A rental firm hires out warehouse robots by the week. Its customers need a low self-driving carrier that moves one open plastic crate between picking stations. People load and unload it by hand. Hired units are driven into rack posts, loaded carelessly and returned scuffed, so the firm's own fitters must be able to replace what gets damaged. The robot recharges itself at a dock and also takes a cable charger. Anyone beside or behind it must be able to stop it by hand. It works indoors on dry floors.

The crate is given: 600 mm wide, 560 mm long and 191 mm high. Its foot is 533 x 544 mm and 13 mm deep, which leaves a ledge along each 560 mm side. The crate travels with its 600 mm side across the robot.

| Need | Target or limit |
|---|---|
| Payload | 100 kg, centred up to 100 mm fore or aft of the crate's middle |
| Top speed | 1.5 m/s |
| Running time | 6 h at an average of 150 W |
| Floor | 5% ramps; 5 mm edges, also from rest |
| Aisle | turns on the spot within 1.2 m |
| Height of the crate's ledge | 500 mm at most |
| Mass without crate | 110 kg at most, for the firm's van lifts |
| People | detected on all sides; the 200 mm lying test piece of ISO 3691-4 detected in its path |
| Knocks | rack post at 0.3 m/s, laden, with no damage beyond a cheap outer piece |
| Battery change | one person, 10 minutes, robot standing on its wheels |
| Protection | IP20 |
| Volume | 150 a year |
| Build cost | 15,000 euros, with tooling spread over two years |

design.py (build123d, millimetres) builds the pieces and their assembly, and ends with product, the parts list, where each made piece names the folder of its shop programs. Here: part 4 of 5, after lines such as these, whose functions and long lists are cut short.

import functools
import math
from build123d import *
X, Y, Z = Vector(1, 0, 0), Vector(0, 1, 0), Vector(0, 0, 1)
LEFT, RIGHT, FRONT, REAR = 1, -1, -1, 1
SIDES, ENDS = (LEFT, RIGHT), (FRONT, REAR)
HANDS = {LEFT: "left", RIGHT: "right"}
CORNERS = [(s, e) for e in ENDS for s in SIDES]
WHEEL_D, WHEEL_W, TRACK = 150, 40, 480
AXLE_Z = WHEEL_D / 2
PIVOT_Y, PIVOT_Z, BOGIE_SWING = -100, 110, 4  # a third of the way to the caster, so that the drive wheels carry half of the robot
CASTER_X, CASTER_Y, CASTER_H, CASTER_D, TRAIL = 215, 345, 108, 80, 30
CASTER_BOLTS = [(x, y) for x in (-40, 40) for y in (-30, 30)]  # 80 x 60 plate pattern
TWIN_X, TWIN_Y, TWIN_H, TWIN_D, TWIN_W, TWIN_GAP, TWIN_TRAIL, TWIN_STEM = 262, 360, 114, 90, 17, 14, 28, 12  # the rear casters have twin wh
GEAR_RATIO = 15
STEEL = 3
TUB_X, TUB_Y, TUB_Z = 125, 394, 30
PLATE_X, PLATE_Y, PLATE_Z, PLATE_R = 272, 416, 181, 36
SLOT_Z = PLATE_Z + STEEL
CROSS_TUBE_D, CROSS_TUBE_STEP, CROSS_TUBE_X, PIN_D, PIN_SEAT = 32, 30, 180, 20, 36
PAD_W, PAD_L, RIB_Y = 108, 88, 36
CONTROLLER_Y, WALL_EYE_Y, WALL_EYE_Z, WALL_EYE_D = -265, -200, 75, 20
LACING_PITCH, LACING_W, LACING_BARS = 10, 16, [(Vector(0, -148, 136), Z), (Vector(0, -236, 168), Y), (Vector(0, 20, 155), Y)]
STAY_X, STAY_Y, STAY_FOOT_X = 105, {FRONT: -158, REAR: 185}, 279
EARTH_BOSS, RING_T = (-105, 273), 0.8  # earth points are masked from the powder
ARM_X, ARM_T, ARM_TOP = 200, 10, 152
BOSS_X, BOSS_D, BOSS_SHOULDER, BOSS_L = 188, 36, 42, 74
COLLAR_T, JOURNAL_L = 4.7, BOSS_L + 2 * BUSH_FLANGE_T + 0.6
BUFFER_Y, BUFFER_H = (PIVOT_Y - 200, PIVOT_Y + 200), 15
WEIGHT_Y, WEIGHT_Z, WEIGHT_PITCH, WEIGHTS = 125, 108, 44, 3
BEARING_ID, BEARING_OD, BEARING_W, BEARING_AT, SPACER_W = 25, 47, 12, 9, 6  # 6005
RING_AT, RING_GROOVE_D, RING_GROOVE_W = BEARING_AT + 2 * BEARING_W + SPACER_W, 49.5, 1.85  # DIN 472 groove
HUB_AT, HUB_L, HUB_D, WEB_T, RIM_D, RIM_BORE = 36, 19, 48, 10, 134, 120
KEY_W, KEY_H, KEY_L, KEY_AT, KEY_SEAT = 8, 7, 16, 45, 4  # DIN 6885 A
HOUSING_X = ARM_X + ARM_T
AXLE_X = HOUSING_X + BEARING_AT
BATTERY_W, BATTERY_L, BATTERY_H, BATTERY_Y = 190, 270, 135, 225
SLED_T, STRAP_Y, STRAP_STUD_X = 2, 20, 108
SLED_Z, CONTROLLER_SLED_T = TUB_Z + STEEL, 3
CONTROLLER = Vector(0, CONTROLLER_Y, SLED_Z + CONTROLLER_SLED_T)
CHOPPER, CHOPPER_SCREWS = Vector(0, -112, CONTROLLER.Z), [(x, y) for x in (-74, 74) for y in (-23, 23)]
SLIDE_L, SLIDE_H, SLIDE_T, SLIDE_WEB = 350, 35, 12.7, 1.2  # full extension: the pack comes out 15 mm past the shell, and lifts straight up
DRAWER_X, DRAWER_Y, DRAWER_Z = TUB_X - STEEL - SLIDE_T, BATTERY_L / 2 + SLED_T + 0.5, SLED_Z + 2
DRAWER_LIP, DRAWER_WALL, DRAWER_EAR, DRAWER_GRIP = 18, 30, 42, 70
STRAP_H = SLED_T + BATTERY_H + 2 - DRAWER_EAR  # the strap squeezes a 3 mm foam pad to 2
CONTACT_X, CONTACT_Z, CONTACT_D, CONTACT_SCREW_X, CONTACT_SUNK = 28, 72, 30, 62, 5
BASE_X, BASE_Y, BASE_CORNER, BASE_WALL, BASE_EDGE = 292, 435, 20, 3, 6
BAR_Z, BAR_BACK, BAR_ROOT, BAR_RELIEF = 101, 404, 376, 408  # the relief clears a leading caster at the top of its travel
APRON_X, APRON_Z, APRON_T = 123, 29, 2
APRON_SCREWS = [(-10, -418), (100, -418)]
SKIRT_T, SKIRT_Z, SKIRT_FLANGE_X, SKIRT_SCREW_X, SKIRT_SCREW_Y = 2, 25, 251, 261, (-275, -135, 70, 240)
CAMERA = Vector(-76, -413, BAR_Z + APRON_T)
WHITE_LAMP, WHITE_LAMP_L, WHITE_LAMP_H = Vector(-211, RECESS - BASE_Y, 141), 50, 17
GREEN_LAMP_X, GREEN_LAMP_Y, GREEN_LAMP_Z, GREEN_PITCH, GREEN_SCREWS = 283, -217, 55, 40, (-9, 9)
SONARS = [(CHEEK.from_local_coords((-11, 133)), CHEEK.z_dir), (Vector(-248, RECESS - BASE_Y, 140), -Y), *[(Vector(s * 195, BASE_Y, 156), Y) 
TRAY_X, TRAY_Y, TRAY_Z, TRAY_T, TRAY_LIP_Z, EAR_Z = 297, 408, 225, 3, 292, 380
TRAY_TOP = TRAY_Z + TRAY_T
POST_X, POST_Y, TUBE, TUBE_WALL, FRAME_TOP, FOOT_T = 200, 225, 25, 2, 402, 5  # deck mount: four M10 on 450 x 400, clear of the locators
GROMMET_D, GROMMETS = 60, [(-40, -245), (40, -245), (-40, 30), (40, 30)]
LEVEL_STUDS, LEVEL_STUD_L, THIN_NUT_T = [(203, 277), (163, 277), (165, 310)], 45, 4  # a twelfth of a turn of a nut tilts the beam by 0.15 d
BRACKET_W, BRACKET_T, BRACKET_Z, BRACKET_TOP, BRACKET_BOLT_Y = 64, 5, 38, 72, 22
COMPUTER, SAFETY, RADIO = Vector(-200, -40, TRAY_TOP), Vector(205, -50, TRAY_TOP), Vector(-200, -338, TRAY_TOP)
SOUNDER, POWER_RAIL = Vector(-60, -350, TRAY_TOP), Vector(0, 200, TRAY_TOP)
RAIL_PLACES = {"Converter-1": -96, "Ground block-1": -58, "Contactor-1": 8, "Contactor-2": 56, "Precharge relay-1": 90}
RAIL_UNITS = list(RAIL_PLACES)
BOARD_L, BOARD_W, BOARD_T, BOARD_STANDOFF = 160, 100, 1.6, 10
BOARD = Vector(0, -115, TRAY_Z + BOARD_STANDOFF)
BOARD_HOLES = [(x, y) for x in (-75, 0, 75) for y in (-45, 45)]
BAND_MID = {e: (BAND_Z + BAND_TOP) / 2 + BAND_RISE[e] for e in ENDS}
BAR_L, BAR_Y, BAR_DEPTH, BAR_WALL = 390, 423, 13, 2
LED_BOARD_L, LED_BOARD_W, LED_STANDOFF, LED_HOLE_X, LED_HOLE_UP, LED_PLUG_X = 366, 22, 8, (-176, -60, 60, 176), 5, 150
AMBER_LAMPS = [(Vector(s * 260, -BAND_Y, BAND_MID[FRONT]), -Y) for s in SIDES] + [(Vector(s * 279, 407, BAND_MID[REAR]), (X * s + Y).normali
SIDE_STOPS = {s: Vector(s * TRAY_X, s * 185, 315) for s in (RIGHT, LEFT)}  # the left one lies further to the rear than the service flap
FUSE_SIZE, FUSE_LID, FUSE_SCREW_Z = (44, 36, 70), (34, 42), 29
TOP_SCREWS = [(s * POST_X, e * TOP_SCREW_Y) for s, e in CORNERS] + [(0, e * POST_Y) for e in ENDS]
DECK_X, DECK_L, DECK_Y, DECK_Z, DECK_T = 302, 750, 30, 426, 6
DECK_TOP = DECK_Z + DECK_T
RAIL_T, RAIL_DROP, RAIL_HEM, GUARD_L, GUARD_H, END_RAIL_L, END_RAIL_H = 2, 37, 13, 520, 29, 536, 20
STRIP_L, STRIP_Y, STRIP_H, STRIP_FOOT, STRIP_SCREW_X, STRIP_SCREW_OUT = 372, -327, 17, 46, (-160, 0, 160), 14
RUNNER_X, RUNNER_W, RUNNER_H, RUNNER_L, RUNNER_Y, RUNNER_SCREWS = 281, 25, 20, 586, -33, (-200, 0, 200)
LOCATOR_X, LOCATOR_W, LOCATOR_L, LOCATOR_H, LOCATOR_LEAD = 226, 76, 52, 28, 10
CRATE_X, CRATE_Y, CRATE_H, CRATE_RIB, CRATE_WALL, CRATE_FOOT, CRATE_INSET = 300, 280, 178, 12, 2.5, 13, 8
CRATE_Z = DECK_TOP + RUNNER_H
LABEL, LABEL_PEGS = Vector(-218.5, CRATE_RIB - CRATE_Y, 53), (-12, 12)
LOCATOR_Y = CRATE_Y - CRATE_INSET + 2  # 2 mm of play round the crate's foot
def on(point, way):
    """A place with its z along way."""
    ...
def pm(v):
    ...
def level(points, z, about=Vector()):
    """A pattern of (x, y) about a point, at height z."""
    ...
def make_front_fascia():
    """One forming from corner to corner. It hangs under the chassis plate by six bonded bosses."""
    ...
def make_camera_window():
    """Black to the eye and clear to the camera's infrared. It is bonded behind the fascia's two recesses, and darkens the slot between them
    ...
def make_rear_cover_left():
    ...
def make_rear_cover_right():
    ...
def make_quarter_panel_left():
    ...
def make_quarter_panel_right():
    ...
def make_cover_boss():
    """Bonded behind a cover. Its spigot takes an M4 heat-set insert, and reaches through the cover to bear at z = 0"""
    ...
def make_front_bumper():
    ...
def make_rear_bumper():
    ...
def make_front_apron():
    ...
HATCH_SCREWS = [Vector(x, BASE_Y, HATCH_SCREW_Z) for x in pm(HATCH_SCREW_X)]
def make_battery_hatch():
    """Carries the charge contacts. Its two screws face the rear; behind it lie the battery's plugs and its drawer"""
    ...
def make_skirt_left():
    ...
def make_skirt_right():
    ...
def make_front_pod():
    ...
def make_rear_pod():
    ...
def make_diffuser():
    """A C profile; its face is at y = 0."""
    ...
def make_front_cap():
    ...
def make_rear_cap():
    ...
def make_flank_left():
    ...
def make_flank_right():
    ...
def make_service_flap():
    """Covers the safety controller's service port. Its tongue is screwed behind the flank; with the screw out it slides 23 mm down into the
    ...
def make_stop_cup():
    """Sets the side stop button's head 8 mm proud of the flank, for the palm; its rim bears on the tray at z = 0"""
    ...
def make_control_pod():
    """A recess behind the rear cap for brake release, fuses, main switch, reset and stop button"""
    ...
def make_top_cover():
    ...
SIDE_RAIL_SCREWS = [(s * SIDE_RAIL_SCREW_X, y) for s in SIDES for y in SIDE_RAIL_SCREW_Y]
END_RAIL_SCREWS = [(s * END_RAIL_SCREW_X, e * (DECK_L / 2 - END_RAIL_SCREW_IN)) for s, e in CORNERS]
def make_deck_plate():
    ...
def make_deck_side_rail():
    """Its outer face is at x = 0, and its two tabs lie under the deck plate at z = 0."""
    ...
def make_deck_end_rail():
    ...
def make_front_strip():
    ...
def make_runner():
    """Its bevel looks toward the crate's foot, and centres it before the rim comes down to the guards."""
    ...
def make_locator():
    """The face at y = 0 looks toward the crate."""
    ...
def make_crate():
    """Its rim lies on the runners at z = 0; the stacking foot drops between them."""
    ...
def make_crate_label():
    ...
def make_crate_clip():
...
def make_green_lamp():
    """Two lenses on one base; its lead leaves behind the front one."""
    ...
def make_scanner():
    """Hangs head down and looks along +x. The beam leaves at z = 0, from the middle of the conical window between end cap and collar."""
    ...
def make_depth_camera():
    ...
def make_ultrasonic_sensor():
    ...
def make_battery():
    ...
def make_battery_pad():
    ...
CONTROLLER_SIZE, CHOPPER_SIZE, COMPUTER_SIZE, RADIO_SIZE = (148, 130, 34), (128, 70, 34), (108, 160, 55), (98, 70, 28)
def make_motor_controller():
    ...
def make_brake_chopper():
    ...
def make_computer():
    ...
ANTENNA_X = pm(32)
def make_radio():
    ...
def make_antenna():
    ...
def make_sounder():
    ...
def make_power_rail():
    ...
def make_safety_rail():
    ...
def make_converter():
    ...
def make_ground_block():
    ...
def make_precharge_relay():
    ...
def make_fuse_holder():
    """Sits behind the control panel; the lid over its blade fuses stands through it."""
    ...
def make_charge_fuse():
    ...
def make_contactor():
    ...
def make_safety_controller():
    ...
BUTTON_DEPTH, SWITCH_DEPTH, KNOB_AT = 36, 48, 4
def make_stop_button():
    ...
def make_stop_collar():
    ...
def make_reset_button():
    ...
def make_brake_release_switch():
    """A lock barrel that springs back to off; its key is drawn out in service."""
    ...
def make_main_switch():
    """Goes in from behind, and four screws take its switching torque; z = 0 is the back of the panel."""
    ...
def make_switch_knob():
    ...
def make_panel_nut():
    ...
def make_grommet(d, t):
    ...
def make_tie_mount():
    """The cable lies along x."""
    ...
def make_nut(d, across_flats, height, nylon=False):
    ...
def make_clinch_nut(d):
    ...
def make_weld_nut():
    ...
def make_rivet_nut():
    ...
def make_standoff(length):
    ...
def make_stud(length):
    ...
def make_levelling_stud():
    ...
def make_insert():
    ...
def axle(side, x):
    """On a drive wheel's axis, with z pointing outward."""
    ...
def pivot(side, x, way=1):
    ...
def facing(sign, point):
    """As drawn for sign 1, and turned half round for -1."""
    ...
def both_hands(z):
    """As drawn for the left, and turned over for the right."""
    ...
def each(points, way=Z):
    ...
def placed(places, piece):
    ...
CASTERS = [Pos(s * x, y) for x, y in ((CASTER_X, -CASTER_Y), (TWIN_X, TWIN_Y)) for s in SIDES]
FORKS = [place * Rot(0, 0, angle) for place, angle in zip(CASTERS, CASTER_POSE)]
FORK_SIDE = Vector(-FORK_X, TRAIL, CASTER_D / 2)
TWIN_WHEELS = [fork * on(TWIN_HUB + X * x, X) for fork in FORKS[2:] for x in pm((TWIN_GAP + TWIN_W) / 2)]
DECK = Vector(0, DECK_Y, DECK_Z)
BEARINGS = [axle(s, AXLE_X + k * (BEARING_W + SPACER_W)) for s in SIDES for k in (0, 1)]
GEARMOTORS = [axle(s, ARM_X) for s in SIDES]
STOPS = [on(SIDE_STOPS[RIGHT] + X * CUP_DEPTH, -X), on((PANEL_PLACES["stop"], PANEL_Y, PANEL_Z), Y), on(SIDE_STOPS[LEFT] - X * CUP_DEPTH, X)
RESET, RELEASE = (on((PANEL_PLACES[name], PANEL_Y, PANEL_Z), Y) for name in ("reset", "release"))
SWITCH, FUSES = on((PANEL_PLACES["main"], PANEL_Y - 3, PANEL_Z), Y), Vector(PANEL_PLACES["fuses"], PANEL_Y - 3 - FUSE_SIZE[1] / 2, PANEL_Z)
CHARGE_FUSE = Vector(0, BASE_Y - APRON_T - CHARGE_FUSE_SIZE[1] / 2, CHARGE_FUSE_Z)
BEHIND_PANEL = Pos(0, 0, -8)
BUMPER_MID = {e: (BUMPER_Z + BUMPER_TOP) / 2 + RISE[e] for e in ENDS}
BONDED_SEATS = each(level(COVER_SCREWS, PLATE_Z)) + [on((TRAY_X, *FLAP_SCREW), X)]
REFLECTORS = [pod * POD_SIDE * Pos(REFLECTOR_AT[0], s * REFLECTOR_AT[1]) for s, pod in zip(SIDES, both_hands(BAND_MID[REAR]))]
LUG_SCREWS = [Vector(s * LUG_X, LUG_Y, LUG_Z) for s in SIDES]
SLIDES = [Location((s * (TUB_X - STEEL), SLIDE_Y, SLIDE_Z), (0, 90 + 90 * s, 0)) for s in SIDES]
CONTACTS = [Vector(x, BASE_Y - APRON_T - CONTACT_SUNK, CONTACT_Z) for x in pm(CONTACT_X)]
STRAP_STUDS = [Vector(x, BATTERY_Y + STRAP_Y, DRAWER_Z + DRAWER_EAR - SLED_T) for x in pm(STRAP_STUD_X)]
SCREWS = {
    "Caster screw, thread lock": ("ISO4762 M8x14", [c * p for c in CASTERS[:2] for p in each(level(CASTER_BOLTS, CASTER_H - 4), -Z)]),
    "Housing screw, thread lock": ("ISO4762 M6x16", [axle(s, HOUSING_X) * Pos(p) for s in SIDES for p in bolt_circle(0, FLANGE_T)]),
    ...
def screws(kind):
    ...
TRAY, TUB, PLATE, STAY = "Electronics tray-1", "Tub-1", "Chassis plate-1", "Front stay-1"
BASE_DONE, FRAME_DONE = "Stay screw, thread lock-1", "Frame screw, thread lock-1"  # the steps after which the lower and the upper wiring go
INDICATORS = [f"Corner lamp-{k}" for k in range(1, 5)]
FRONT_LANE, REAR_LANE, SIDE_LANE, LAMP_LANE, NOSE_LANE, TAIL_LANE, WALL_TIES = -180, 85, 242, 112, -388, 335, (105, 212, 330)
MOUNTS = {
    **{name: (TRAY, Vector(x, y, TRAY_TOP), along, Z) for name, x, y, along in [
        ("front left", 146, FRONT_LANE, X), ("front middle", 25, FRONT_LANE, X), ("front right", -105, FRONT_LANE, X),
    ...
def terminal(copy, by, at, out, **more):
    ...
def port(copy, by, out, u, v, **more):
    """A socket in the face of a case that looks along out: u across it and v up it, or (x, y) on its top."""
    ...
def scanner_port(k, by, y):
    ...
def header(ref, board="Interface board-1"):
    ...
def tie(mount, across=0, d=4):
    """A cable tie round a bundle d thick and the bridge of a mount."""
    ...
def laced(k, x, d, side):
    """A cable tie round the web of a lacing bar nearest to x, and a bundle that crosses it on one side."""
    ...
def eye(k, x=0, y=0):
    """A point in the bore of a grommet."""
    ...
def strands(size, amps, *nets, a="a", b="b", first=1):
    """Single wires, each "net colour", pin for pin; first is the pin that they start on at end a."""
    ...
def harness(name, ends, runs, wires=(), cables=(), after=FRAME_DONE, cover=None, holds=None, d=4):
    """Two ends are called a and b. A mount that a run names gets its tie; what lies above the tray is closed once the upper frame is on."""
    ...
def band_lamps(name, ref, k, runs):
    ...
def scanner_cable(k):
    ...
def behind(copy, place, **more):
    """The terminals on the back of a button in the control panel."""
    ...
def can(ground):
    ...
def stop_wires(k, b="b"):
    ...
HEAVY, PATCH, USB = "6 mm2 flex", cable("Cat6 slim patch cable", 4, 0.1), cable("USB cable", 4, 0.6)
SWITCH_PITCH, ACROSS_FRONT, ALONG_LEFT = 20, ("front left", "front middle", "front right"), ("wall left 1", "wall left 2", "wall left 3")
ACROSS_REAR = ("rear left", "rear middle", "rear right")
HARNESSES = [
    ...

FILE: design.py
    harness("Base lamps", {"a": header("J7"), "white": terminal("White lamp-1", "JST PH 2", WHITE_LAMP + Y * 12, Y),
                           **{f"g{k}": terminal(f"Green lamp-{k}", "JST PH 2", (s * (GREEN_LAMP_X - 6), GREEN_LAMP_Y - GREEN_PITCH / 2, GREEN_LAMP_Z), -X * s) for k, s in enumerate(SIDES, 1)}},
            [["a", 200, [35, -200, 270], eye(2, -6, -12), "fork", 180, "white lamp", 125, "corner right", 95, [-196, -402, 165], "white"],
             ["fork", 115, "bay left", 170, [TUB_X, WALL_EYE_Y, WALL_EYE_Z], "stay left", 125, "g1"],
             ["fork", 180, "bay right", 170, [-TUB_X, WALL_EYE_Y, WALL_EYE_Z], "stay right", 125, "g2"]],
            strands("AWG24", 0.04, "+24V_LAMP red", "WHITE white", b="white") + [w for k in (1, 2) for w in strands("AWG24", 0.04, "+24V_LAMP red", "GREEN green", b=f"g{k}", first=1 + 2 * k)],
            after=BASE_DONE, cover="braid", holds={"fork": laced(2, 34, 5, -Y), "corner right": tie("corner right", 2.5)}),

    harness("Fused feeds", [port("Fuse holder-1", "ferrule", -Y, 0, -8, pitch=18), port("Main switch-1", "ferrule", -Y, 0, -12, pitch=SWITCH_PITCH)], [["a", 88, "b"]],
            [["LOGIC_FEED", "a.1", "b.1", "1.5 mm2 flex red", 4], ["DRIVE_FEED", "a.2", "b.2", f"{HEAVY} red", 16]]),
    harness("Contactor feed", [port("Main switch-1", "ferrule", -Y, SWITCH_PITCH / 2, 12), port("Contactor-1", "ferrule", Y, 11, 54)], [["a", 125, "b"]], strands(HEAVY, 16, "DRIVE_SWITCHED red")),
    harness("Contactor bridge", [port(f"Contactor-{k}", "ferrule", -Y, -11, 54) for k in (1, 2)], [["a", 73, "b"]], strands(HEAVY, 16, "DRIVE_BRIDGE red")),
    harness("Precharge", [port("Contactor-2", "ferrule", -Y, 0, 34, pitch=22), port("Precharge relay-1", "ferrule", -Y, 0, 34, pitch=8)], [["a", 52, "b"]],
            strands("2.5 mm2 flex", 2, "DRIVE_BRIDGE red", "+38V_DRIVE orange")),
    harness("Brake feed", [terminal("Fuse holder-1", "ferrule", FUSES + (0, -10, FUSE_SIZE[2] / 2), Z), port("Main switch-1", "ferrule", Z, -12, -10)], [["a", 65, "b"]], strands("AWG22", 0.4, "BRAKE_FEED red")),

    harness("Brake supply", {"a": port("Safety controller-1", "pluggable 3.81 3", Y, 32, 57), "plus": port("Main switch-1", "ferrule", Z, 12, -10), "ground": port("Ground block-1", "ferrule", Z, 7, 12)},
            [["a", 130, "left front", 140, "left rear", 105, "panel", 140, "tail left", 180, [30, 315, 330], "plus"], ["tail left", 115, "feed", 95, "ground"]],
            [["+38V_BRAKE", "a.1", "plus.1", "AWG22 red", 0.4], ["GND", "a.3", "ground.1", "AWG22 black", 0.4]], cover="braid",
            holds={m: tie(m, across) for m, across in (("left front", 5.5), ("left rear", 5.5), ("panel", -5.5), ("tail left", 4), ("feed", -4.5))}),
    harness("Frame earth", [port("Ground block-1", "ferrule", Y, 7, 14), terminal("Earth screw-1", "ring M8", (*EARTH_BOSS, TRAY_TOP), X, row=Z)], [["a", 65, "b"]], strands(HEAVY, 0, "GND green-yellow")),
    harness("Converter bond", [port("Ground block-1", "ferrule", Z, 0, -12), port("Converter-1", "ferrule", Z, 0, -30)], [["a", 85, "b"]], strands("1.5 mm2 flex", 1, "GND black")),
    harness("Converter feed", [port("Main switch-1", "ferrule", -Y, -SWITCH_PITCH / 2, 12), port("Converter-1", "ferrule", Y, -10, 74)], [["a", 145, "b"]], strands("1.5 mm2 flex", 4, "+38V_LOGIC red")),
    harness("Converter return", [port("Ground block-1", "ferrule", Y, 0, 30), port("Converter-1", "ferrule", Y, 10, 74)], [["a", 75, "b"]], strands("1.5 mm2 flex", 4, "GND black")),
    harness("Board supply", [header("J1"), port("Converter-1", "ferrule", -Y, 0, 74, pitch=8)], [["a", 155, "inlet", 130, "b"]], strands("AWG18", 5, "+24V red", "GND black"), cover="twisted", d=5),
    harness("Computer supply", [header("J2"), port("Computer-1", "pluggable 5.08 2", X, -35, 25)], [["a", 85, "b"]],
            [["+24V_PC", "a.1", "b.1", "AWG20 red", 1.5], ["GND", "a.3", "b.2", "AWG20 black", 1.5]], cover="twisted"),
    harness("Computer CAN", [header("J12"), port("Computer-1", "pluggable 3.81 3", X, 5, 25)], [["a", 140, "b"]], can("GND"), cover="twisted"),
    harness("Safety supply", [header("J3"), port("Safety controller-1", "pluggable 3.81 2", -Y, -36, 57)], [["a", 130, "b"]],
            [["+24V_SAFETY", "a.1", "b.1", "AWG20 red", 1.6], ["GND", "a.4", "b.2", "AWG20 black", 1.6]], cover="twisted"),
    harness("Radio supply", [header("J4"), port("Radio-1", "Micro-Fit 2x2", X, 15, 16)], [["a", 130, "radio", 95, "b"]], strands("AWG24", 0.2, "+24V_RADIO red", "GND black"),
            cover="twisted", holds={"radio": tie("radio", 2.5)}),
    harness("Sounder", [header("J13"), port("Sounder-1", "lead", Y, 0, 9)], [["a", 135, "radio", 90, "b"]], strands("AWG24", 0.02, "+24V_LAMP red", "SOUNDER black"),
            cover="twisted", holds={"radio": tie("radio", -2.5)}),
    band_lamps("Front", "J5", 1, [["a", 130, "lamps front", 95, "lamps nose", 85, "bar"], ["lamps nose", 90, "pod front", 95, [230, -386, 250], "left"], ["lamps nose", 85, "nose left", 120, "nose middle", 115, "nose right", 115, "right"]]),
    band_lamps("Rear", "J6", 2, [["a", 140, "lamps rear", 125, "lamps cage", 130, [120, 215, 238], "lamps tail", 115, "pod rear left", 110, "left"],
                                 ["lamps tail", 110, "tail left", 140, "tail right", 100, "bar"], ["tail right", 95, "pod rear right", 110, "right"]]),
    harness("Radio data", [port("Radio-1", "RJ45", Y, -38, 16), port("Computer-1", "RJ45", -Y, -38, 16, keyed="either socket serves")], [["a", 155, [-256, -210, 252], "b"]], cables=PATCH),
    harness("Front scanner data", [scanner_port(1, "M12 4", -20), port("Computer-1", "RJ45", -Y, 40, 16, keyed="either socket serves")],
            [["a", 315, [236, -270, 340], [225, FRONT_LANE - 10, 250], "front left", 125, "front middle", 135, "front right", 75, "b"]], cables=PATCH, holds={m: tie(m, 2.5) for m in ACROSS_FRONT}),
    harness("Rear scanner data", [scanner_port(2, "M12 4", -20), port("Computer-1", "RJ45", Y, -38, 16, keyed="either socket serves")],
            [["a", 255, [-245, 280, 335], "right side", 105, "b"]], cables=PATCH),
    harness("Safety data", [port("Safety controller-1", "RJ45", Y, -25, 14), port("Computer-1", "RJ45", Y, 10, 16, keyed="either socket serves")],
            [["a", 90, "rear left", 135, "rear middle", 145, "rear right", 80, "b"]], cables=PATCH, holds={m: tie(m, 3) for m in ACROSS_REAR}),
    harness("Front scanner", [scanner_port(1, "M12 8", 20), port("Safety controller-1", "pluggable 3.81 6", -Y, 25, 34, keyed="numbered sleeve")],
            [["a", 260, [255, -250, 345], "b"]], cables=scanner_cable(1)),
    harness("Rear scanner", [scanner_port(2, "M12 8", 20), port("Safety controller-1", "pluggable 3.81 6", Y, -25, 34, keyed="numbered sleeve")],
            [["a", 355, [-234, 240, 340], [-215, 120, 260], "rear right", 145, "rear middle", 135, "rear left", 105, "b"]], cables=scanner_cable(2), holds={m: tie(m, -2.5, 5.6) for m in ACROSS_REAR}),
    harness("Side stop", [port("Safety controller-1", "pluggable 3.81 4", -Y, 5, 57, keyed="numbered sleeve"), terminal("Stop button-1", "ferrule", (STOPS[0] * Pos(0, 0, 1.5 - BUTTON_DEPTH)).position, X, pitch=4)],
            [["a", 125, "front left", 125, "front middle", 135, "front right", 160, "b"]], stop_wires(1), cover="yellow sleeve", holds={m: tie(m, -2.5, 5) for m in ACROSS_FRONT}),
    harness("Left stop", [port("Safety controller-1", "pluggable 3.81 4", Z, 25, 20, keyed="numbered sleeve"),
                          terminal("Stop button-3", "ferrule", (STOPS[2] * Pos(0, 0, 1.5 - BUTTON_DEPTH)).position, -X, pitch=4)],
            [["a", 255, [222, 90, 345], "b"]], stop_wires(3), cover="yellow sleeve"),
    harness("Control panel", {"a": port("Safety controller-1", "pluggable 3.81 10", Y, 20, 34), "stop": behind("Stop button-2", STOPS[1] * Pos(0, 0, 1.5), pitch=4),
                              "reset": behind("Reset button-1", RESET, pitch=8), "release": behind("Brake release switch-1", RELEASE, pitch=4)},
            [["a", 120, "left front", 140, "left rear", 110, "panel", 125, "stop"], ["panel", 165, "reset"], ["panel", 140, "tail left", 140, "tail right", 105, "release"]],
            stop_wires(2, "stop") + strands("AWG22", 0.02, "RESET_TEST grey", "RESET_IN violet", b="reset", first=5)
            + strands("AWG22", 0.02, "RELEASE_TEST1 pink", "RELEASE_IN1 orange", "RELEASE_TEST2 green", "RELEASE_IN2 yellow", b="release", first=7),
            cover="yellow sleeve", d=7, holds={m: tie(m, -4, 5) for m in ("tail left", "tail right")}),
    harness("Contactor coils", {"a": port("Safety controller-1", "pluggable 3.81 11", Y, -10, 57), "relay": port("Precharge relay-1", "pluggable 3.81 2", Z, 0, 0),
                                **{f"k{k}": port(f"Contactor-{k}", "pluggable 3.81 4", Z, 0, 0, keyed="numbered sleeve") for k in (1, 2)}},
            [["a", 190, "fork", 120, "k1"], ["fork", 90, "k2"], ["fork", 95, "relay"]],
            [w for k in (1, 2) for w in strands("AWG22", 0.17, f"COIL{k} red", "GND black", f"MIRROR{k}_TEST grey", f"MIRROR{k}_IN violet", b=f"k{k}", first=4 * k - 3)]
            + strands("AWG22", 0.03, "PRECHARGE orange", "GND black", b="relay", first=9),
            cover="braid", holds={"fork": {"at": [75, 125, 330], "along": Y}}),
]


if __name__ == "__main__":
    assembly = Compound(children=[
        Location() * make_tub(),  # Tub-1
        Pos(0, 0, PLATE_Z) * make_chassis_plate(),  # Chassis plate-1
        *placed(each(level(SKIRT_SCREWS, PLATE_Z - SKIRT_T), -Z) + each([(s * STAY_FOOT_X, STAY_Y[e], TUB_Z) for s, e in CORNERS]), make_clinch_nut(4)),  # Skirt nut
        *placed([facing(-e, Z * SLOT_Z) for e in ENDS], make_core_wall()),  # Core wall
        *placed(each(level(CORE_BOSSES, SLOT_Z)), make_core_boss()),  # Core boss
        pivot(LEFT, 0) * make_cross_tube(),  # Cross tube-1
        *placed([on(*bar) for bar in LACING_BARS], make_lacing_bar()),  # Lacing bar
        *placed([facing(s, Y * (CASTER_Y + y)) for s in SIDES for y in pm(RIB_Y)], make_outrigger_rib()),  # Outrigger rib
        *placed([facing(s, (s * CASTER_X, -CASTER_Y, CASTER_H)) for s in SIDES], make_caster_pad()),  # Caster pad
        *placed(both_hands(TWIN_H + ARM_T / 2), make_rear_caster_pad()),  # Rear caster pad
        *placed([facing(s, p - Y * STEEL / 2) * Rot(90, 0, 0) for s, p in zip(SIDES, LUG_SCREWS)], make_drawer_lug()),  # Drawer lug
        *placed([pivot(s, CROSS_TUBE_X) for s in SIDES], make_pivot_pin()),  # Pivot pin
        *placed([pivot(s, CROSS_TUBE_X + COLLAR_T + JOURNAL_L) for s in SIDES], make_end_washer()),  # Pivot washer

        *placed([Pos(s * (ARM_X + ARM_T / 2)) for s in SIDES], make_bogie_arm()),  # Bogie arm
        *placed([pivot(s, BOSS_X) for s in SIDES], make_pivot_boss()),  # Pivot boss
        *placed([pivot(s, x, way) for s in SIDES for x, way in ((BOSS_X, 1), (BOSS_X + BOSS_L, -1))], make_pivot_bush()),  # Pivot bush
        *placed([Pos(s * (ARM_X + ARM_T / 2), y, ARM_TOP) for s in SIDES for y in BUFFER_Y], make_rubber_buffer()),  # Rubber buffer
        *placed([Pos(s * (HOUSING_X + (k + 0.5) * ARM_T), WEIGHT_Y, WEIGHT_Z) for s in SIDES for k in range(WEIGHTS)], make_traction_plate()),  # Traction plate
        *placed(GEARMOTORS, make_gearbox()),  # Gearbox
        *placed(GEARMOTORS, make_gearbox_output()),  # Gearbox output
        *placed(GEARMOTORS, make_motor_stator()),  # Motor stator
        *placed(GEARMOTORS, make_motor_rotor()),  # Motor rotor
        *placed(GEARMOTORS, make_motor_brake()),  # Motor brake
        *placed(GEARMOTORS, make_motor_encoder()),  # Motor encoder
        *placed([axle(s, HOUSING_X) for s in SIDES], make_bearing_housing()),  # Bearing housing
        *placed(BEARINGS, make_bearing_outer_ring()),  # Bearing outer ring
        *placed(BEARINGS, make_bearing_inner_ring()),  # Bearing inner ring
        *placed([axle(s, AXLE_X + BEARING_W) for s in SIDES], make_outer_spacer()),  # Outer spacer
        *placed([b * Pos(0, 0, BEARING_W) for b in BEARINGS], make_inner_spacer()),  # Inner spacer
        *placed([axle(s, HOUSING_X + RING_AT + 0.1) for s in SIDES], make_bearing_circlip()),  # Bearing circlip
        *placed([axle(s, AXLE_X) for s in SIDES], make_wheel_axle()),  # Wheel axle
        *placed([axle(s, AXLE_X + KEY_AT) * Pos(BEARING_ID / 2 - KEY_SEAT) for s in SIDES], make_wheel_key()),  # Wheel key
        *placed([axle(s, TRACK / 2) for s in SIDES], make_wheel_hub()),  # Wheel hub
        *placed([axle(s, TRACK / 2) for s in SIDES], make_tyre()),  # Tyre
        *placed([axle(s, AXLE_X + HUB_AT + HUB_L) for s in SIDES], make_end_washer()),  # Hub washer

        *placed(CASTERS[:2], make_caster_plate()),  # Caster plate
        *placed(FORKS[:2], make_caster_fork()),  # Caster fork
        *placed([f * on((0, TRAIL, CASTER_D / 2), X) for f in FORKS[:2]], make_caster_wheel()),  # Caster wheel
        FORKS[0] * facing(-1, FORK_SIDE) * make_drag_strap(),  # Drag strap-1
        *placed([f * on(FORK_SIDE - X * 2 * (k == 0), -X) for k, f in enumerate(FORKS[:2])], make_nut(10, 16, 8.4, nylon=True)),  # Caster nut
        *placed(CASTERS[2:], make_twin_caster_stem()),  # Twin caster stem
        *placed(FORKS[2:], make_twin_caster_body()),  # Twin caster body
        *placed([f * on(TWIN_HUB, X) for f in FORKS[2:]], make_twin_caster_axle()),  # Twin caster axle
        *placed(TWIN_WHEELS, make_twin_caster_wheel()),  # Twin caster wheel

        Pos(0, CONTROLLER_Y, SLED_Z) * make_controller_sled(),  # Controller sled-1
        *placed(each([(x, STAY_Y[FRONT], CONTROLLER.Z) for x in pm(STAY_X)]), make_clinch_nut(5)),  # Sled nut
        *placed(each(level(SLED_STUDS, SLED_Z, CONTROLLER)), make_stud(15)),  # Controller stud
        Pos(CONTROLLER) * make_motor_controller(),  # Motor controller-1
        Pos(CHOPPER) * make_brake_chopper(),  # Brake chopper-1
        *placed(each(level(SLED_STUDS, CONTROLLER.Z + 3, CONTROLLER)), make_nut(5, 8, 4.7, nylon=True)),  # Controller nut
        *placed(SLIDES, make_slide_channel()),  # Slide channel
        *placed(SLIDES, make_slide_member()),  # Slide member
        Pos(0, BATTERY_Y, DRAWER_Z) * make_battery_tray(),  # Battery tray-1
        Pos(0, BATTERY_Y, DRAWER_Z + SLED_T) * make_battery(),  # Battery-1
        Pos(0, BATTERY_Y + STRAP_Y, DRAWER_Z + DRAWER_EAR + STRAP_H) * make_battery_pad(),  # Battery pad-1
        Pos(0, BATTERY_Y + STRAP_Y, DRAWER_Z + DRAWER_EAR) * make_battery_strap(),  # Battery strap-1
        *placed(each(STRAP_STUDS), make_stud(12)),  # Strap stud
        *placed(each([p + Z * 2 * SLED_T for p in STRAP_STUDS]), make_nut(5, 8, 4.7, nylon=True)),  # Strap nut
        *placed(each([p - Y * STEEL for p in LUG_SCREWS], -Y), make_weld_nut()),  # Battery tray nut
        Location() * make_front_stay(),  # Front stay-1
        Pos(0, STAY_Y[REAR], TUB_Z - STEEL) * make_rear_stay(),  # Rear stay-1
        *placed([on((s * GREEN_LAMP_X, GREEN_LAMP_Y, GREEN_LAMP_Z), X * s) for s in SIDES], make_green_lamp()),  # Green lamp

        Location() * make_front_fascia(),  # Front fascia-1
        Location() * make_camera_window(),  # Camera window-1
        Location() * make_quarter_panel_left(),  # Quarter panel left-1
        Location() * make_quarter_panel_right(),  # Quarter panel right-1
        Location() * make_rear_cover_left(),  # Rear cover left-1
        Location() * make_rear_cover_right(),  # Rear cover right-1
        *placed([on(*s) for s in SONARS], make_ultrasonic_sensor()),  # Ultrasonic sensor
        Location() * make_bumper_bar(),  # Bumper bar-1
        *placed(each([p - Y * (APRON_T + STEEL) for p in HATCH_SCREWS], -Y), make_clinch_nut(6)),  # Tub nut
        *placed(both_hands(BUMPER_MID[FRONT]), make_front_bumper()),  # Front bumper
        *placed(both_hands(BUMPER_MID[REAR]), make_rear_bumper()),  # Rear bumper
        *placed(BONDED_SEATS, make_cover_boss()),  # Cover boss
        *placed(BONDED_SEATS + [on(p + way * TRAY_T, -way) for p, way in POD_SCREWS], make_insert()),  # Insert
        Pos(WHITE_LAMP) * make_white_lamp(),  # White lamp-1
        Pos(CAMERA) * make_depth_camera(),  # Depth camera-1
        Location() * make_front_apron(),  # Front apron-1
        Location() * make_battery_hatch(),  # Battery hatch-1
        Pos(CHARGE_FUSE) * make_charge_fuse(),  # Charge fuse-1
        *placed(each(level(APRON_SCREWS, BAR_Z + APRON_T)), make_clinch_nut(5)),  # Apron nut
        on((0, BASE_Y - APRON_T, CONTACT_Z), Y) * make_contact_block(),  # Contact block-1
        *placed(each(CONTACTS, Y), make_charge_contact()),  # Charge contact
        *placed(each([p - Y * depth for depth in (CONTACT_GRIP, RING_SEAT + 0.8) for p in CONTACTS], -Y), make_nut(6, 10, 3)),  # Contact nut
        Location() * make_skirt_left(),  # Skirt left-1
        Location() * make_skirt_right(),  # Skirt right-1

        Location() * make_electronics_tray(),  # Electronics tray-1
        *placed(each(TRAY_NUTS, -Z), make_clinch_nut(4)),  # Tray nut
        *placed([on((s * (TRAY_X - TRAY_T), y, z), -X * s) for s, y, z in SHELL_NUTS], make_clinch_nut(4)),  # Shell nut
        *placed(each(level(BOARD_HOLES, TRAY_Z, BOARD)), make_standoff(BOARD_STANDOFF)),  # Board standoff
        *placed([on(*s) for s in LED_STANDOFFS], make_standoff(LED_STANDOFF)),  # Light bar standoff
        *placed(each(level(GROMMETS, TRAY_Z)), make_grommet(GROMMET_D, TRAY_T)),  # Grommet
        *placed([on((s * (TUB_X - STEEL), WALL_EYE_Y, WALL_EYE_Z), X * s) for s in SIDES], make_grommet(WALL_EYE_D, STEEL)),  # Wall grommet
        *placed([Plane(p, x_dir=along, z_dir=up).location for _, p, along, up in MOUNTS.values()], make_tie_mount()),  # Tie mount
        Pos(BOARD) * make_interface_board(),  # Interface board-1
        *placed([facing(-e, (0, e * (TRAY_Y - TRAY_T + LED_STANDOFF), BAND_MID[e])) * Rot(90, 0, 0) for e in ENDS], make_light_bar_board()),  # Light bar board
        Pos(COMPUTER) * make_computer(),  # Computer-1
        Pos(RADIO) * make_radio(),  # Radio-1
        *placed(each([RADIO + (x, -22, RADIO_SIZE[2]) for x in ANTENNA_X]), make_antenna()),  # Antenna
        Pos(SOUNDER) * make_sounder(),  # Sounder-1
        Pos(SAFETY) * make_safety_rail(),  # Safety rail-1
        Pos(SAFETY) * make_safety_controller(),  # Safety controller-1
        Pos(POWER_RAIL) * make_power_rail(),  # Power rail-1
        Pos(POWER_RAIL + X * RAIL_PLACES["Converter-1"]) * make_converter(),  # Converter-1
        Pos(POWER_RAIL + X * RAIL_PLACES["Ground block-1"]) * make_ground_block(),  # Ground block-1
        Pos(POWER_RAIL + X * RAIL_PLACES["Precharge relay-1"]) * make_precharge_relay(),  # Precharge relay-1
        *placed(each([POWER_RAIL + X * RAIL_PLACES[f"Contactor-{k}"] for k in (1, 2)]), make_contactor()),  # Contactor
        Pos(POWER_RAIL) * make_power_cage(),  # Power cage-1
        *placed(each(level(STUD_BOSSES, TRAY_Z - 14 + LEVEL_STUD_L)), make_levelling_stud()),  # Levelling stud
        *placed(each(level(STUD_BOSSES, TRAY_Z) + [p - Z * THIN_NUT_T for p in BRACKET_SEATS]), make_nut(8, 13, THIN_NUT_T)),  # Levelling nut
        *placed(each([p + Z * BRACKET_T for p in BRACKET_SEATS]), make_nut(8, 13, 6.8, nylon=True)),  # Bracket nut
        *placed(BRACKETS, make_scanner_bracket()),  # Scanner bracket
        *placed(SCANNERS, make_scanner()),  # Safety scanner
        Location() * make_control_pod(),  # Control pod-1
        *placed([on(stop, X * s) for s, stop in SIDE_STOPS.items()], make_stop_cup()),  # Stop cup
        *placed(STOPS, make_stop_collar()),  # Stop collar
        *placed([p * Pos(0, 0, 1.5) for p in STOPS], make_stop_button()),  # Stop button
        RESET * make_reset_button(),  # Reset button-1
        RELEASE * make_brake_release_switch(),  # Brake release switch-1
        Pos(FUSES) * make_fuse_holder(),  # Fuse holder-1
        SWITCH * make_main_switch(),  # Main switch-1
        SWITCH * Pos(0, 0, KNOB_AT) * make_switch_knob(),  # Switch knob-1
        *placed([p * BEHIND_PANEL for p in [on(*a) for a in AMBER_LAMPS] + STOPS[:2] + [RESET, RELEASE] + STOPS[2:]], make_panel_nut()),  # Panel nut
        *placed(both_hands(BAND_MID[FRONT]), make_front_pod()),  # Front pod
        *placed(both_hands(BAND_MID[REAR]), make_rear_pod()),  # Rear pod
        *placed([on(*a) for a in AMBER_LAMPS], make_corner_lamp()),  # Corner lamp
        *placed(REFLECTORS, make_side_reflector()),  # Side reflector
        *placed([facing(-e, (0, e * BAR_Y, BAND_MID[e])) for e in ENDS], make_diffuser()),  # Diffuser

        *placed([facing(s, (s * POST_X, e * POST_Y, TRAY_TOP)) for s, e in CORNERS], make_frame_foot()),  # Frame foot
        *placed([Pos(s * POST_X, e * POST_Y, FRAME_TOP - POST_L / 2) for s, e in CORNERS], make_frame_post()),  # Frame post
        *placed([Plane((s * POST_X, 0, FRAME_TOP - TUBE / 2), x_dir=Z, z_dir=Y).location for s in SIDES], make_frame_long_rail()),  # Frame long rail
        *placed([Plane((0, e * POST_Y, FRAME_TOP - TUBE / 2), x_dir=Z, z_dir=X).location for e in ENDS], make_frame_cross_rail()),  # Frame cross rail
        *placed([Pos(s * POST_X, e * POST_Y, FRAME_TOP) for s, e in CORNERS], make_deck_boss()),  # Deck boss
        *placed(each(level(TOP_SCREWS, FRAME_TOP)), make_rivet_nut()),  # Rivet nut
        Location() * make_front_cap(),  # Front cap-1
        Rot(0, 0, 180) * make_rear_cap(),  # Rear cap-1
        Location() * make_flank_left(),  # Flank left-1
        Location() * make_flank_right(),  # Flank right-1
        Location() * make_service_flap(),  # Service flap-1
        Location() * make_top_cover(),  # Top cover-1

        Pos(DECK) * make_deck_plate(),  # Deck plate-1
        *placed([facing(s, DECK + X * s * DECK_X) for s in SIDES], make_deck_side_rail()),  # Deck side rail
        *placed([facing(e, DECK + Y * e * DECK_L / 2) for e in ENDS], make_deck_end_rail()),  # Deck end rail
        *placed(each(level(SIDE_RAIL_SCREWS + END_RAIL_SCREWS, DECK_Z - RAIL_T, DECK), -Z), make_clinch_nut(5)),  # Deck rail nut
        Pos(0, DECK_Y + STRIP_Y, DECK_TOP) * make_front_strip(),  # Front strip-1
        *placed([facing(s, (s * RUNNER_X, DECK_Y + RUNNER_Y, DECK_TOP)) for s in SIDES], make_runner()),  # Runner

        *placed([facing(e, (s * LOCATOR_X, DECK_Y + e * LOCATOR_Y, DECK_TOP)) for s, e in CORNERS], make_locator()),  # Locator
        Pos(0, DECK_Y, CRATE_Z) * make_crate(),  # Crate-1
        Pos(LABEL + (0, DECK_Y, CRATE_Z)) * make_crate_label(),  # Crate label-1
        *placed([facing(-e, (e * CRATE_X, DECK_Y + e * CRATE_Y, CRATE_Z + CRATE_H)) for e in ENDS], make_crate_clip()),  # Crate clip
        Pos(-10, -15, CRATE_Z - CRATE_FOOT + CRATE_WALL) * make_cargo_case(),  # Cargo case-1

        *screws("Caster screw, thread lock"),  # Caster screw, thread lock
        *screws("Housing screw, thread lock"),  # Housing screw, thread lock
        *screws("Gearbox screw, thread lock"),  # Gearbox screw, thread lock
        *screws("Hub screw, thread lock"),  # Hub screw, thread lock
        *screws("Pivot screw, thread lock"),  # Pivot screw, thread lock
        *screws("Traction screw, thread lock"),  # Traction screw, thread lock
        *screws("Stay screw, thread lock"),  # Stay screw, thread lock
        *screws("Battery tray screw, thread lock"),  # Battery tray screw, thread lock
        *screws("Slide screw, thread lock"),  # Slide screw, thread lock
        *screws("Bonding screw"),  # Bonding screw
        *screws("Earth screw"),  # Earth screw
        *screws("Hatch screw, thread lock"),  # Hatch screw, thread lock
        *screws("Green lamp screw"),  # Green lamp screw
        *screws("Cover screw, nylon patch"),  # Cover screw, nylon patch
        *screws("Bumper screw, thread lock"),  # Bumper screw, thread lock
        *screws("Apron screw, thread lock"),  # Apron screw, thread lock
        *screws("Camera screw"),  # Camera screw
        *screws("Fuse holder screw"),  # Fuse holder screw
        *screws("Contact block screw"),  # Contact block screw
        *screws("Switch screw"),  # Switch screw
        *screws("Skirt top screw, thread lock"),  # Skirt top screw, thread lock
        *screws("Skirt screw, thread lock"),  # Skirt screw, thread lock
        *screws("Frame screw, thread lock"),  # Frame screw, thread lock
        *screws("Scanner screw, thread lock"),  # Scanner screw, thread lock
        *screws("Unit screw, thread lock"),  # Unit screw, thread lock
        *screws("Rail screw, thread lock"),  # Rail screw, thread lock
        *screws("Cage screw, thread lock"),  # Cage screw, thread lock
        *screws("Panel screw, thread lock"),  # Panel screw, thread lock
        *screws("Cup screw, thread lock"),  # Cup screw, thread lock
        *screws("Board screw"),  # Board screw
        *screws("Light bar screw"),  # Light bar screw
        *screws("Cap screw"),  # Cap screw
        *screws("Pod screw"),  # Pod screw
        *screws("Flank screw"),  # Flank screw
        *screws("Flap screw"),  # Flap screw
        *screws("Top cover screw"),  # Top cover screw
        *screws("Deck screw, thread lock"),  # Deck screw, thread lock
        *screws("Deck rail screw, thread lock"),  # Deck rail screw, thread lock
        *screws("Strip screw, thread lock"),  # Strip screw, thread lock
        *screws("Runner screw, thread lock"),  # Runner screw, thread lock
        *screws("Locator screw, thread lock"),  # Locator screw, thread lock
    ])

    S235, DC01, AL_SHEET, AL_BAR = "mild steel S235", "steel DC01", "aluminium 5052-H32", "aluminium 6061-T6"
    BLACK, GREY, WHITE = "#16181b paint", "#3b424d paint", "#e4e6ea plastic"
    MADE = [
        (S235, BLACK, ["Tub", "Chassis plate", "Core wall", "Core boss", "Lacing bar", "Outrigger rib", "Caster pad", "Rear caster pad", "Bogie arm", "Pivot boss",
                       "Drawer lug", "Front stay", "Rear stay", "Frame foot", "Frame post", "Frame long rail", "Frame cross rail", "Deck boss"]),
        ("structural steel S355", BLACK, ["Cross tube", "Bumper bar"]),
        (S235, "zinc steel", ["Traction plate", "Scanner bracket"]),
        (DC01, "zinc steel", ["Battery tray", "Battery strap", "Power cage"]),
        (DC01, GREY, ["Front apron", "Battery hatch"]),
        ("alloy steel 42CrMo4", "blackened steel", ["Pivot pin", "Wheel axle"]),
        ("steel C45", "blackened steel", ["Bearing housing", "Inner spacer", "Outer spacer"]),
        (AL_BAR, "aluminium", ["Wheel hub", "Runner"]),
        (AL_BAR, BLACK, ["Deck plate"]),
        (AL_SHEET, "aluminium", ["Electronics tray", "Controller sled"]),
        (AL_SHEET, GREY, ["Skirt left", "Skirt right"]),
        (AL_SHEET, BLACK, ["Deck side rail", "Deck end rail"]),
        ("stainless steel 304", "stainless steel", ["Front strip"]),
        ("brass C360", "nickel", ["Charge contact"]),
        ("rubber", "#2b2b2e plastic", ["Tyre"]),  # cast polyurethane rubber of 92 Shore A
        ("acetal (POM)", "black plastic", ["Contact block", "Locator"]),
        ("rubber", "#3b424d plastic", ["Front bumper", "Rear bumper"]),  # cast polyurethane rubber of 95 Shore A, coloured through
        ("ABS", GREY, ["Front fascia", "Rear cover left", "Rear cover right", "Quarter panel left", "Quarter panel right"]),
        ("acrylic", "#050607 plastic", ["Camera window"]),
        ("PA12", "#1d2026 plastic", ["Control pod", "Stop cup"]),
        ("ABS", WHITE, ["Front cap", "Rear cap", "Flank left", "Flank right", "Service flap"]),
        ("ABS", "#1d2026 plastic", ["Top cover", "Front pod", "Rear pod", "Cover boss"]),
        ("PC", "#f4f9ff plastic", ["Diffuser"]),
        ("FR4", "green plastic", ["Interface board"]),
        ("FR4", "white plastic", ["Light bar board"]),
    ]
    GEARMOTOR = "planetary gearbox 15:1 with brushless motor 36 V 250 W 3000 rpm, Hall sensors, spring-applied brake 1.3 N m and safety encoder with two outputs"
    CASTER = "ball-bearing swivel castor 80 x 32, 150 kg"
    TWIN = f"ball-bearing twin-wheel swivel castor {TWIN_D} x 2 x {TWIN_W}, 120 kg, antistatic, stem M{TWIN_STEM} x {TWIN_STEM_L} with thread lock"
    SLIDE = f"telescopic ball slide {SLIDE_H} x {SLIDE_T} x {SLIDE_L}, {SLIDE_L} mm travel to its own end stop, 35 kg a pair"

    def bought(name, finish, grams, **more):
        return {"bought": name, "finish": finish, "grams": grams, **more}

    def threads(d, pitch, starts, way, length, male=False):
        return [{"male": male, "d": d, "pitch": pitch, "from": Vector(p), "to": Vector(p) + way * length} for p in starts]

    def copies(name, first, last):
        return [f"{name}-{k}" for k in range(first, last + 1)]

    def share(name, k, count):
        """The copies that belong to the k-th of several like units."""
        return copies(name, (k - 1) * count + 1, k * count)

    def every(kind):
        return copies(kind, 1, len(SCREWS[kind][1]))

    def put(what, way=None, travel=40):
        step = {"put": [what] if isinstance(what, str) else what}
        return step if way is None else {**step, "from": way, "travel": travel}

    def group(name, *steps):
        return {"group": name, "steps": list(steps)}

    def gearmotor(k):
        return [f"{part}-{k}" for part in ("Gearbox", "Gearbox output", "Motor stator", "Motor rotor", "Motor brake", "Motor encoder")]

    def bearing(k):
        return [f"Bearing outer ring-{k}", f"Bearing inner ring-{k}"]

    def mounts_on(copy, up, end=0):
        """Those on the tub's walls come in from the nearer end."""
        names = [f"Tie mount-{k}" for k, m in enumerate(MOUNTS.values(), 1) if m[0] == copy and m[3] == up and m[1].Y * end >= 0]
        return {"put": names, "path": [up * 35, Y * end * 400]} if end else put(names, up, 12)

    def caster_steps(k):
        out = -FORKS[k - 1].x_axis.direction
        return [put([f"Caster plate-{k}", f"Caster fork-{k}", f"Caster wheel-{k}"], -Z, 140),
                *[{"put": [screw], "path": [-Z * 25, out * math.copysign(20, out.dot(Vector(place))), -Z * 120]} for screw, place in zip(share("Caster screw, thread lock", k, 4), CASTER_BOLTS)],
                *[put("Drag strap-1", out, 20)] * (k == 1), put(f"Caster nut-{k}", out, 16)]

    def twin_caster(k):
        return [f"Twin caster {part}-{k}" for part in ("stem", "body", "axle")] + share("Twin caster wheel", k, 2)

    def bogie_steps(k, name, out):
        return [
            group(f"{name} hub unit", put(f"Bearing housing-{k}"), put(bearing(2 * k - 1), out, 50), put([f"Outer spacer-{k}", f"Inner spacer-{2 * k - 1}"], out),
                  put(bearing(2 * k), out), put(f"Bearing circlip-{k}", out, 15), put(f"Wheel axle-{k}", -out, 80),
                  put(f"Inner spacer-{2 * k}", out), put(f"Wheel key-{k}", Y.cross(out), 20)),
            group(f"{name} wheel", put(f"Wheel hub-{k}"), {"put": [f"Tyre-{k}"], "in_place": "poured"}),
            group(f"{name} bogie", put(f"Bogie arm-{k}"), put(f"Pivot boss-{k}", out), put(f"Caster pad-{k}", -Z),
                  put(f"Pivot bush-{2 * k - 1}", -out), put(f"Pivot bush-{2 * k}", out), put(share("Rubber buffer", k, 2), Z), put(f"Bonding screw-{2 * k - 1}", -out),
                  put(f"@{name} hub unit", out), put(share("Housing screw, thread lock", k, 4), out, 60), put(gearmotor(k), -out, 50), put(share("Gearbox screw, thread lock", k, 4), out, 70),
                  put(f"@{name} wheel", out, 70), put(f"Hub washer-{k}", out), put(f"Hub screw, thread lock-{k}", out),
                  *[put(plate, out) for plate in share("Traction plate", k, WEIGHTS)], put(share("Traction screw, thread lock", k, 2), out, 50), *caster_steps(k)),
            put(f"@{name} bogie", out, 290), put(f"Pivot washer-{k}", out), put(f"Pivot screw, thread lock-{k}", out), put(f"Bonding screw-{2 * k}", out)]

    def lamp_band_steps(k, name, end):
        steps = [put(f"Light bar board-{k}", Y * end), put(share("Light bar screw", k, 4), Y * end), put(f"Diffuser-{k}", Y * end)]
        for n, side in enumerate(SIDES, 1):
            pod, lamp = f"{name} pod-{n}", 2 * k - 2 + n
            way = AMBER_LAMPS[lamp - 1][1]
            steps += [group(pod, put(pod), put(PRESSED_IN[pod], -Y * end, 10), put(INDICATORS[lamp - 1], way), put(f"Panel nut-{lamp}", -way, 15), *[put(f"Side reflector-{n}", X * side)] * (end == REAR)),
                      {"put": [f"@{pod}"], "path": [X * side * 10, Y * end * 120]}]
        return steps + [put(share("Pod screw", k, 4), -Y * end)]

    def cover_steps(cover, *fittings, way=-Z):
        """Each boss takes its insert, and is then bonded behind its hole."""
        return [*[group(f"boss {k}", put(f"Cover boss-{k}"), put(f"Insert-{k}", -way)) for k in BOSSES[cover]],
                group(cover, put(cover), *[put(f"@boss {k}", way, 70) for k in BOSSES[cover]],
                      *[put(f"Ultrasonic sensor-{k + 1}", -SONARS[k][1], 25) for k, host in enumerate(SONAR_HOSTS) if host == cover], *fittings)]

    CASTER_NAMES = [f"{end} {hand}" for end in ("front", "rear") for hand in HANDS.values()]
    FASCIA, FLAP = "Front fascia-1", "Service flap-1"
    REAR_COVERS, QUARTERS = ([f"{name} {hand}-1" for hand in HANDS.values()] for name in ("Rear cover", "Quarter panel"))
    SONAR_HOSTS = [FASCIA, FASCIA, *REAR_COVERS]
    BOSSES = {FASCIA: range(1, 7), REAR_COVERS[1]: (7, 8), REAR_COVERS[0]: (9, 10), QUARTERS[0]: (11, 12), QUARTERS[1]: (13, 14), FLAP: (15,)}
    PODS = copies("Front pod", 1, 2) + copies("Rear pod", 1, 2)
    LUGS, SKIRTS = copies("Drawer lug", 1, 2), [f"Skirt {hand}-1" for hand in HANDS.values()]
    M22 = threads(22, 1, [Vector()], -Z, 12, male=True)

    bodies, joints, joins, stops, couples, drives = {"frame": ["Tub-1"]}, [], [], [], [], []
    for k, (side, hand) in enumerate(HANDS.items(), 1):
        bogie, wheel, rotor = f"{hand} bogie", f"{hand} wheel", f"{hand} rotor"
        bodies[bogie] = [f"{part}-{k}" for part in ("Bogie arm", "Pivot boss", "Caster pad", "Caster plate", "Gearbox", "Motor stator", "Motor brake", "Motor encoder",
                                                    "Bearing housing", "Outer spacer", "Bearing circlip")] + [f"Bonding screw-{2 * k - 1}"]
        for part, count in (("Pivot bush", 2), ("Rubber buffer", 2), ("Traction plate", WEIGHTS), ("Traction screw, thread lock", 2), ("Bearing outer ring", 2),
                            ("Housing screw, thread lock", 4), ("Gearbox screw, thread lock", 4), ("Caster screw, thread lock", 4)):
            bodies[bogie] += share(part, k, count)
        bodies[wheel] = [f"{part}-{k}" for part in ("Wheel axle", "Gearbox output", "Wheel key", "Wheel hub", "Tyre", "Hub washer", "Hub screw, thread lock")]
        bodies[wheel] += share("Bearing inner ring", k, 2) + share("Inner spacer", k, 2)
        bodies[rotor] = [f"Motor rotor-{k}"]
        joints += [{"name": bogie, "type": "hinge", "on": "frame", "moves": bogie, "at": [side * (BOSS_X + BOSS_L / 2), PIVOT_Y, PIVOT_Z], "axis": X, "range": pm(BOGIE_SWING)},  # over sills only
                   {"name": wheel, "type": "hinge", "on": bogie, "moves": wheel, "at": [side * TRACK / 2, 0, AXLE_Z], "axis": X},
                   {"name": rotor, "type": "hinge", "on": bogie, "moves": rotor, "at": [side * (ARM_X + MOTOR_LEAD), 0, AXLE_Z], "axis": X}]
        stops += [{"joint": bogie, "at": at, "between": [buffer, "Chassis plate-1"]} for at, buffer in zip(pm(BOGIE_SWING), share("Rubber buffer", k, 2))]
        couples.append({"follows": rotor, "drive": wheel, "ratio": GEAR_RATIO, "between": [f"Motor rotor-{k}", f"Gearbox output-{k}"], "unit": True})
        drives.append({"joint": wheel, "by": [f"Motor stator-{k}", f"Motor rotor-{k}"], "rated": 10, "peak": 20, "speed": 1150, "brake": True})  # 1.5 m/s
        joins += [[f"Pivot boss-{k}", f"Bogie arm-{k}", "weld"], [f"Caster pad-{k}", f"Bogie arm-{k}", "weld"], [f"Pivot pin-{k}", "Cross tube-1", "press"],
                  [f"Tyre-{k}", f"Wheel hub-{k}", "overmould"], [f"Core wall-{k}", "Chassis plate-1", "weld"], [f"Battery tray nut-{k}", LUGS[k - 1], "weld"]]
        joins += [[bush, f"Pivot boss-{k}", "press"] for bush in share("Pivot bush", k, 2)]
        joins += [[inner, f"Wheel axle-{k}", "press"] for inner in share("Bearing inner ring", k, 2)]
        joins += [[rib, other, "weld"] for rib in share("Outrigger rib", k, 2) for other in ("Tub-1", "Chassis plate-1", f"Rear caster pad-{k}")]
    wheels = [["left wheel", "Tyre-1"], ["right wheel", "Tyre-2"]]
    for k, hand in enumerate(HANDS.values(), 1):
        front, rear = f"front {hand} caster", f"rear {hand} caster"
        bodies[f"{front} swivel"] = [f"Caster fork-{k}", f"Caster nut-{k}"] + ["Drag strap-1"] * (k == 1)
        bodies[f"{rear} swivel"] = [f"Twin caster body-{k}", f"Twin caster axle-{k}"]
        single = [(f"{front} wheel", f"Caster wheel-{k}", FORKS[k - 1] * Pos(0, TRAIL, CASTER_D / 2))]
        twins = [(f"{rear} wheel {n + 1}", copy, TWIN_WHEELS[2 * k - 2 + n]) for n, copy in enumerate(share("Twin caster wheel", k, 2))]
        for swivel, carrier, fork, race, rolling in ((f"{front} swivel", f"{hand} bogie", FORKS[k - 1], RACE_Z, single), (f"{rear} swivel", "frame", FORKS[k + 1], TWIN_RACE_Z, twins)):
            joints.append({"name": swivel, "type": "hinge", "on": carrier, "moves": swivel, "at": fork.position + Z * race, "axis": Z})
            for wheel, copy, hub in rolling:
                bodies[wheel] = [copy]
                wheels.append([wheel, copy])
                joints.append({"name": wheel, "type": "hinge", "on": swivel, "moves": wheel, "at": hub.position, "axis": fork.x_axis.direction})
    for k in range(1, len(CORNERS) + 1):
        joins += [[f"Frame post-{k}", other, "weld"] for other in (f"Frame foot-{k}", f"Deck boss-{k}", f"Frame long rail-{2 - k % 2}", f"Frame cross rail-{(k + 1) // 2}")]
        joins.append([f"Ultrasonic sensor-{k}", SONAR_HOSTS[k - 1], "glue"])
    PRESSED_IN = {
        TRAY: copies("Tray nut", 1, len(TRAY_NUTS)) + copies("Shell nut", 1, len(SHELL_NUTS)) + copies("Board standoff", 1, 6) + copies("Light bar standoff", 1, 8),
        TUB: copies("Tub nut", 1, 2), "Battery tray-1": copies("Strap stud", 1, 2),
        **{skirt: share("Skirt nut", k, 4) for k, skirt in enumerate(SKIRTS, 1)}, **{f"Cover boss-{k}": [f"Insert-{k}"] for k in range(1, len(BONDED_SEATS) + 1)},
        **{pod: [f"Insert-{len(BONDED_SEATS) + 2 * k + n}" for n in (1, 2)] for k, pod in enumerate(PODS)},
        "Front stay-1": copies("Skirt nut", 9, 10), "Rear stay-1": copies("Skirt nut", 11, 12),
        "Controller sled-1": copies("Sled nut", 1, 2) + copies("Controller stud", 1, len(SLED_STUDS)),
        **{f"Frame long rail-{k}": [f"Rivet nut-{k}", f"Rivet nut-{k + 2}"] for k in (1, 2)}, **{f"Frame cross rail-{k}": [f"Rivet nut-{k + 4}"] for k in (1, 2)},
        "Front apron-1": copies("Apron nut", 1, 2), "Main switch-1": ["Switch knob-1"],
        "Deck side rail-1": copies("Deck rail nut", 1, 4), "Deck side rail-2": copies("Deck rail nut", 5, 8),
        "Deck end rail-1": copies("Deck rail nut", 9, 10), "Deck end rail-2": copies("Deck rail nut", 11, 12)}
    joins += [[part, host, "press"] for host, parts in PRESSED_IN.items() for part in parts]
    joins += [["Tub-1", "Chassis plate-1", "weld"], ["Cross tube-1", "Tub-1", "weld"], ["Battery pad-1", "Battery strap-1", "glue"]]
    joins += [[f"Cover boss-{k}", cover, "glue"] for cover, bosses in BOSSES.items() for k in bosses]
    joins += [["White lamp-1", FASCIA, "glue"], ["Camera window-1", FASCIA, "glue"]] + [[f"Side reflector-{k}", f"Rear pod-{k}", "glue"] for k in (1, 2)]
    joins += [[boss, "Chassis plate-1", "weld"] for boss in copies("Core boss", 1, len(CORE_BOSSES))] + [[part, TUB, "weld"] for part in copies("Lacing bar", 1, 3) + copies("Rear caster pad", 1, 2) + LUGS + ["Bumper bar-1", "Rear stay-1"]]
    joins += [[unit, "Power rail-1", "snap"] for unit in RAIL_UNITS] + [["Safety controller-1", "Safety rail-1", "snap"]]
    joins += [[f"Tie mount-{k}", m[0], "glue"] for k, m in enumerate(MOUNTS.values(), 1)]
    joins += [["Crate-1", "Runner-1", "rests"], ["Crate-1", "Runner-2", "rests"], ["Cargo case-1", "Crate-1", "rests"], ["Crate label-1", "Crate-1", "press"],
              ["Crate clip-1", "Crate-1", "clamp"], ["Crate clip-2", "Crate-1", "clamp"]]

    order = [
        put(TUB), {"put": PRESSED_IN[TUB], "path": [-Y * 8, Z * 130]},
        *[{"put": [lug], "path": [-X * s * 30, Z * 140]} for s, lug in zip(SIDES, LUGS)],
        put("Cross tube-1", X, 320), put(copies("Lacing bar", 1, 3), X, 260), put("Bumper bar-1", -Y),
        put(copies("Outrigger rib", 1, 2), X), put(copies("Outrigger rib", 3, 4), -X), put("Rear caster pad-1", X, 150), put("Rear caster pad-2", -X, 150),
        put(PLATE, Z), put(copies("Core boss", 1, len(CORE_BOSSES)), Z), put("Core wall-1", Z), put("Core wall-2", Z), put("Rear stay-1", -Z),
        *[{"put": [f"Battery tray nut-{k}"], "path": [-Y * 5, -X * s * 40, Y * 120]} for k, s in enumerate(SIDES, 1)], put(PRESSED_IN["Rear stay-1"], Z),
        put("Wall grommet-1", X), put("Wall grommet-2", -X), put("Pivot pin-1", X, 60), put("Pivot pin-2", -X, 60),
        *[mounts_on(TUB, X * s, e) for s, e in CORNERS], mounts_on(PLATE, -Z),
        *[step for k, s in enumerate(SIDES, 1) for step in (put(f"Slide channel-{k}", Y, 370), {"put": share("Slide screw, thread lock", k, 3), "path": [-X * s * 40, Y * 370]})],
        *bogie_steps(1, "left", X), *bogie_steps(2, "right", -X),
        group("drive controller", put("Controller sled-1"), put(copies("Controller stud", 1, len(SLED_STUDS)), -Z), put(copies("Sled nut", 1, 2), Z),
              put(["Motor controller-1", "Brake chopper-1"], Z), put(copies("Controller nut", 1, len(SLED_STUDS)), Z)),
        put("@drive controller", -Y, 370),
        group("lamp stay", put(STAY), put(PRESSED_IN[STAY], Z), mounts_on(STAY, Z),
              put("Green lamp-1", X), put("Green lamp-2", -X), put(share("Green lamp screw", 1, 2), X), put(share("Green lamp screw", 2, 2), -X)),
        put("@lamp stay", -Z, 90), put(every("Stay screw, thread lock"), -Z),
